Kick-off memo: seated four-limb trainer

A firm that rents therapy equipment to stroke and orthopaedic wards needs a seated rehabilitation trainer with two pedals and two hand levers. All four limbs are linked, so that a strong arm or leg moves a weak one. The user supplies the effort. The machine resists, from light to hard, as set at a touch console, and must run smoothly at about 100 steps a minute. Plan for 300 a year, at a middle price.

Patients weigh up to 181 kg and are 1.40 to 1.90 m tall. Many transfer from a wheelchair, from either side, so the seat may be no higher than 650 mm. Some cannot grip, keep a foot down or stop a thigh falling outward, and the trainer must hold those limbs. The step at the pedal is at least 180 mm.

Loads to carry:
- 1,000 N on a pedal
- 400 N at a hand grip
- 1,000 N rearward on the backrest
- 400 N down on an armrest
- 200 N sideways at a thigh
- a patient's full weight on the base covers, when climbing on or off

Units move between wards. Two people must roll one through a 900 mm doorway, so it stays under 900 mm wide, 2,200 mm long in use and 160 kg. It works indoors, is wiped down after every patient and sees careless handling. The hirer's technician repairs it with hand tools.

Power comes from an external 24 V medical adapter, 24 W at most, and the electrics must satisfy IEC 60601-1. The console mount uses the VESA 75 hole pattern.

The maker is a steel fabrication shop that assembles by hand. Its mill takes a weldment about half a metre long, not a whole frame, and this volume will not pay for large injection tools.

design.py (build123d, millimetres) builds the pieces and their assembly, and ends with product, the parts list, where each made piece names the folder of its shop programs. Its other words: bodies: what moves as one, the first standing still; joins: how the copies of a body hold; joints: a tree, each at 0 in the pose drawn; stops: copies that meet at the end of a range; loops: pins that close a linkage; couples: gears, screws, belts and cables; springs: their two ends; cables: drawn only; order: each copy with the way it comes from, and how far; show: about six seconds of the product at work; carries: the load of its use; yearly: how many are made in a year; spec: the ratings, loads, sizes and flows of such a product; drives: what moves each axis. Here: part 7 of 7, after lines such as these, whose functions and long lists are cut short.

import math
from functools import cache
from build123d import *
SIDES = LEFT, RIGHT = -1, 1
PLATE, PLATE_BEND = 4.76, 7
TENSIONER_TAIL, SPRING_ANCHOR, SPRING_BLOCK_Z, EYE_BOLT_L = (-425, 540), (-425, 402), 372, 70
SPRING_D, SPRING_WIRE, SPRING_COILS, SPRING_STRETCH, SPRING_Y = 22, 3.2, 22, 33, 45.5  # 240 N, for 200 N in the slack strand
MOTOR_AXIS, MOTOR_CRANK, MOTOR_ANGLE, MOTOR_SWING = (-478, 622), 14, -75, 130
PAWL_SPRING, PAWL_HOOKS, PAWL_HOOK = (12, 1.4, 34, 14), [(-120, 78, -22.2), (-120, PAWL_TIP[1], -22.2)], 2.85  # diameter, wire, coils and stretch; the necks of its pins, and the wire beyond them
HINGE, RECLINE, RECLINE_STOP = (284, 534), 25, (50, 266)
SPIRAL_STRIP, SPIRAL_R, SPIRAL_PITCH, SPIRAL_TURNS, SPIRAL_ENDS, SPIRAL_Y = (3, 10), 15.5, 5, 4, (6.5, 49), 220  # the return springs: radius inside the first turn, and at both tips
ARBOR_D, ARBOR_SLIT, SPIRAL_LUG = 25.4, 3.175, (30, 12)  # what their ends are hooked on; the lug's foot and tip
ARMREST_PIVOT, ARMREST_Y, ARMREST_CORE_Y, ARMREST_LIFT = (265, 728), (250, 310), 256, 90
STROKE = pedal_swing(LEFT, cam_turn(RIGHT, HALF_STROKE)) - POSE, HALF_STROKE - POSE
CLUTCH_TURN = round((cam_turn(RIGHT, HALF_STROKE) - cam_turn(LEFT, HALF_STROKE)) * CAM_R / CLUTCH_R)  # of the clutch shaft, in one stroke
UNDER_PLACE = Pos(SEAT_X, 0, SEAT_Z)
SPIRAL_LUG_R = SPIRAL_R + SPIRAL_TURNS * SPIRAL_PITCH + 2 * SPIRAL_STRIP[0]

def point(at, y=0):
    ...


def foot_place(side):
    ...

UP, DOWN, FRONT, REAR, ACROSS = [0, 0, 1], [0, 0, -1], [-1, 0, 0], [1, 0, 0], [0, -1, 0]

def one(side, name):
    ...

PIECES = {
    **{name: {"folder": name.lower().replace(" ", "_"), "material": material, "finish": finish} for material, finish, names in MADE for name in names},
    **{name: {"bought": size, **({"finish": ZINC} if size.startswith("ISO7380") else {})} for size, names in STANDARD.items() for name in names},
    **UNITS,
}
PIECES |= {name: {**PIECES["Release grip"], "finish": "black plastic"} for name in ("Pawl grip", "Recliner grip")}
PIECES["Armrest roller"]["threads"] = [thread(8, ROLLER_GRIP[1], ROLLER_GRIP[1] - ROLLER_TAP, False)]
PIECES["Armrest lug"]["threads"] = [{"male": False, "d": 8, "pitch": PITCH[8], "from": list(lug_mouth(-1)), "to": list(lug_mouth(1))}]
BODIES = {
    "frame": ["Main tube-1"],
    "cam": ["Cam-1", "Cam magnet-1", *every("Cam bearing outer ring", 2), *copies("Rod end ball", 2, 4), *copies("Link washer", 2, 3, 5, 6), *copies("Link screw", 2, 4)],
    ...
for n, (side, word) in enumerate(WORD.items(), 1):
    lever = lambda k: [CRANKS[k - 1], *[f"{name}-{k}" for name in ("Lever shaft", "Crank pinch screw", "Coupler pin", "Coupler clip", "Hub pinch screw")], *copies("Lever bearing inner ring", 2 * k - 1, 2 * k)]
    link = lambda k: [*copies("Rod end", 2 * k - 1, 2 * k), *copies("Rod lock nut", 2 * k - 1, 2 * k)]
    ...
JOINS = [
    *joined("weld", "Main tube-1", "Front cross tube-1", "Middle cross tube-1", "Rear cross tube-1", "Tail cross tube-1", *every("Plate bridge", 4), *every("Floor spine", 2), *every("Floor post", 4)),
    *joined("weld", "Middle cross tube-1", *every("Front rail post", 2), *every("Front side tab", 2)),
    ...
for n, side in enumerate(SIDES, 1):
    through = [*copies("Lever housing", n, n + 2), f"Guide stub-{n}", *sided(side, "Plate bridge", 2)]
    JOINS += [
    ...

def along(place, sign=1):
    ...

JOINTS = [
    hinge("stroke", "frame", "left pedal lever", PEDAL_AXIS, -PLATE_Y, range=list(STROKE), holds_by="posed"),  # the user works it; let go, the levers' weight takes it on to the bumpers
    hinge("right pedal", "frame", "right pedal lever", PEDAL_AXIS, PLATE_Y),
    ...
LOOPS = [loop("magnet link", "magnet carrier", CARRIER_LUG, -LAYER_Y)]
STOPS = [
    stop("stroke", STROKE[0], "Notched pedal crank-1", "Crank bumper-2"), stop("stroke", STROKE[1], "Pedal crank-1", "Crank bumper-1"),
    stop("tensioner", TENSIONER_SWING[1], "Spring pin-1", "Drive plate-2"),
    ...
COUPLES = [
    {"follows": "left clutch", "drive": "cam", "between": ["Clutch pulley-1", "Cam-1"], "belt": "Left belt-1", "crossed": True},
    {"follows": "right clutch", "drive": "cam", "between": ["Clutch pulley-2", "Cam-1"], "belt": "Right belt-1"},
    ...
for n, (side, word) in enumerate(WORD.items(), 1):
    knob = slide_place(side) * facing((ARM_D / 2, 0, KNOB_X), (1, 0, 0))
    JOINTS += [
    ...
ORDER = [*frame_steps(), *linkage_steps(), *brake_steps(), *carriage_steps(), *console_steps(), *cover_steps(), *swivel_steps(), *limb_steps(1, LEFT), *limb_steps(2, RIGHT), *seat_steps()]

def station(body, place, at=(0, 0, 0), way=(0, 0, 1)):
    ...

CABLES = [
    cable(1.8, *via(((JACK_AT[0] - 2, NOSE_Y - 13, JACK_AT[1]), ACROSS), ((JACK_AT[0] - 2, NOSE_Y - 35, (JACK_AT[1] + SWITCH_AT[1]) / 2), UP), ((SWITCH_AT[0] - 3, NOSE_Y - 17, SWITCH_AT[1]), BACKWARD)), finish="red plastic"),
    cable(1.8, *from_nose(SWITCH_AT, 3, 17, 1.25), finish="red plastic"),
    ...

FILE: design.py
product = {
    "name": "Seated four-limb linked rehabilitation trainer",
    "yearly": 300,
    "pieces": PIECES,
    "bodies": BODIES,
    "joins": JOINS,
    "joints": JOINTS,
    "stops": STOPS,
    "loops": LOOPS,
    "couples": COUPLES,
    "springs": [{"copy": "Tensioner spring-1", "from": ["frame", list(point(SPRING_ANCHOR, SPRING_Y))], "to": ["tensioner", list(point(TENSIONER_TAIL, SPRING_Y))]},
                {"copy": "Pawl spring-1", "from": station("seat", UNDER_PLACE, PAWL_HOOKS[0])[:2], "to": station("swivel lock", UNDER_PLACE, PAWL_HOOKS[1])[:2]},
                *[{"copy": one(side, "Return spring"), "from": ["seat", [HINGE[0], side * SPIRAL_Y, HINGE[1] + SPIRAL_ENDS[0]]],
                   "to": ["backrest", [HINGE[0] + SPIRAL_LUG[1] / 2, side * SPIRAL_Y, HINGE[1] + SPIRAL_LUG_R + PLATE]]} for side in SIDES]],
    "drives": [{"joint": "load", "by": ["Gear motor-1", "Gear motor output-1"], "rated": 1.4, "peak": 2.5, "speed": 36, "brake": True}],
    "cables": CABLES,
    "order": ORDER,
    "show": [
        {"move": {"left armrest": ARMREST_LIFT, "right armrest": ARMREST_LIFT, "load": MOTOR_SWING}, "seconds": 0.8},
        {"move": {"left armrest": 0, "right armrest": 0}, "seconds": 0.6},
        *[{"move": {"stroke": STROKE[k % 2], "clutch shaft": -CLUTCH_TURN * (k + 1), "load": MOTOR_SWING * (5 - k) / 6}, "seconds": 0.8} for k in range(6)],
    ],
    "carries": [{"on": ["Cushion cover-1"], "newtons": 1780}],  # a user of 181 kg
    "spec": {
        "grams": 125000,
        "loads": [{"on": "Foot tray-1", "newtons": 1000, "way": along(foot_place(LEFT), -1)}, {"on": "Hand grip-1", "newtons": 400, "way": FRONT},
                  {"on": "Back cover-1", "newtons": 1000, "way": REAR}, {"on": "Left armrest-1", "newtons": 400, "way": DOWN}],
        "volts": 24,
        "watts": 24,
        "mates": [["Console bracket-1", "VESA 75"]],
    },
}
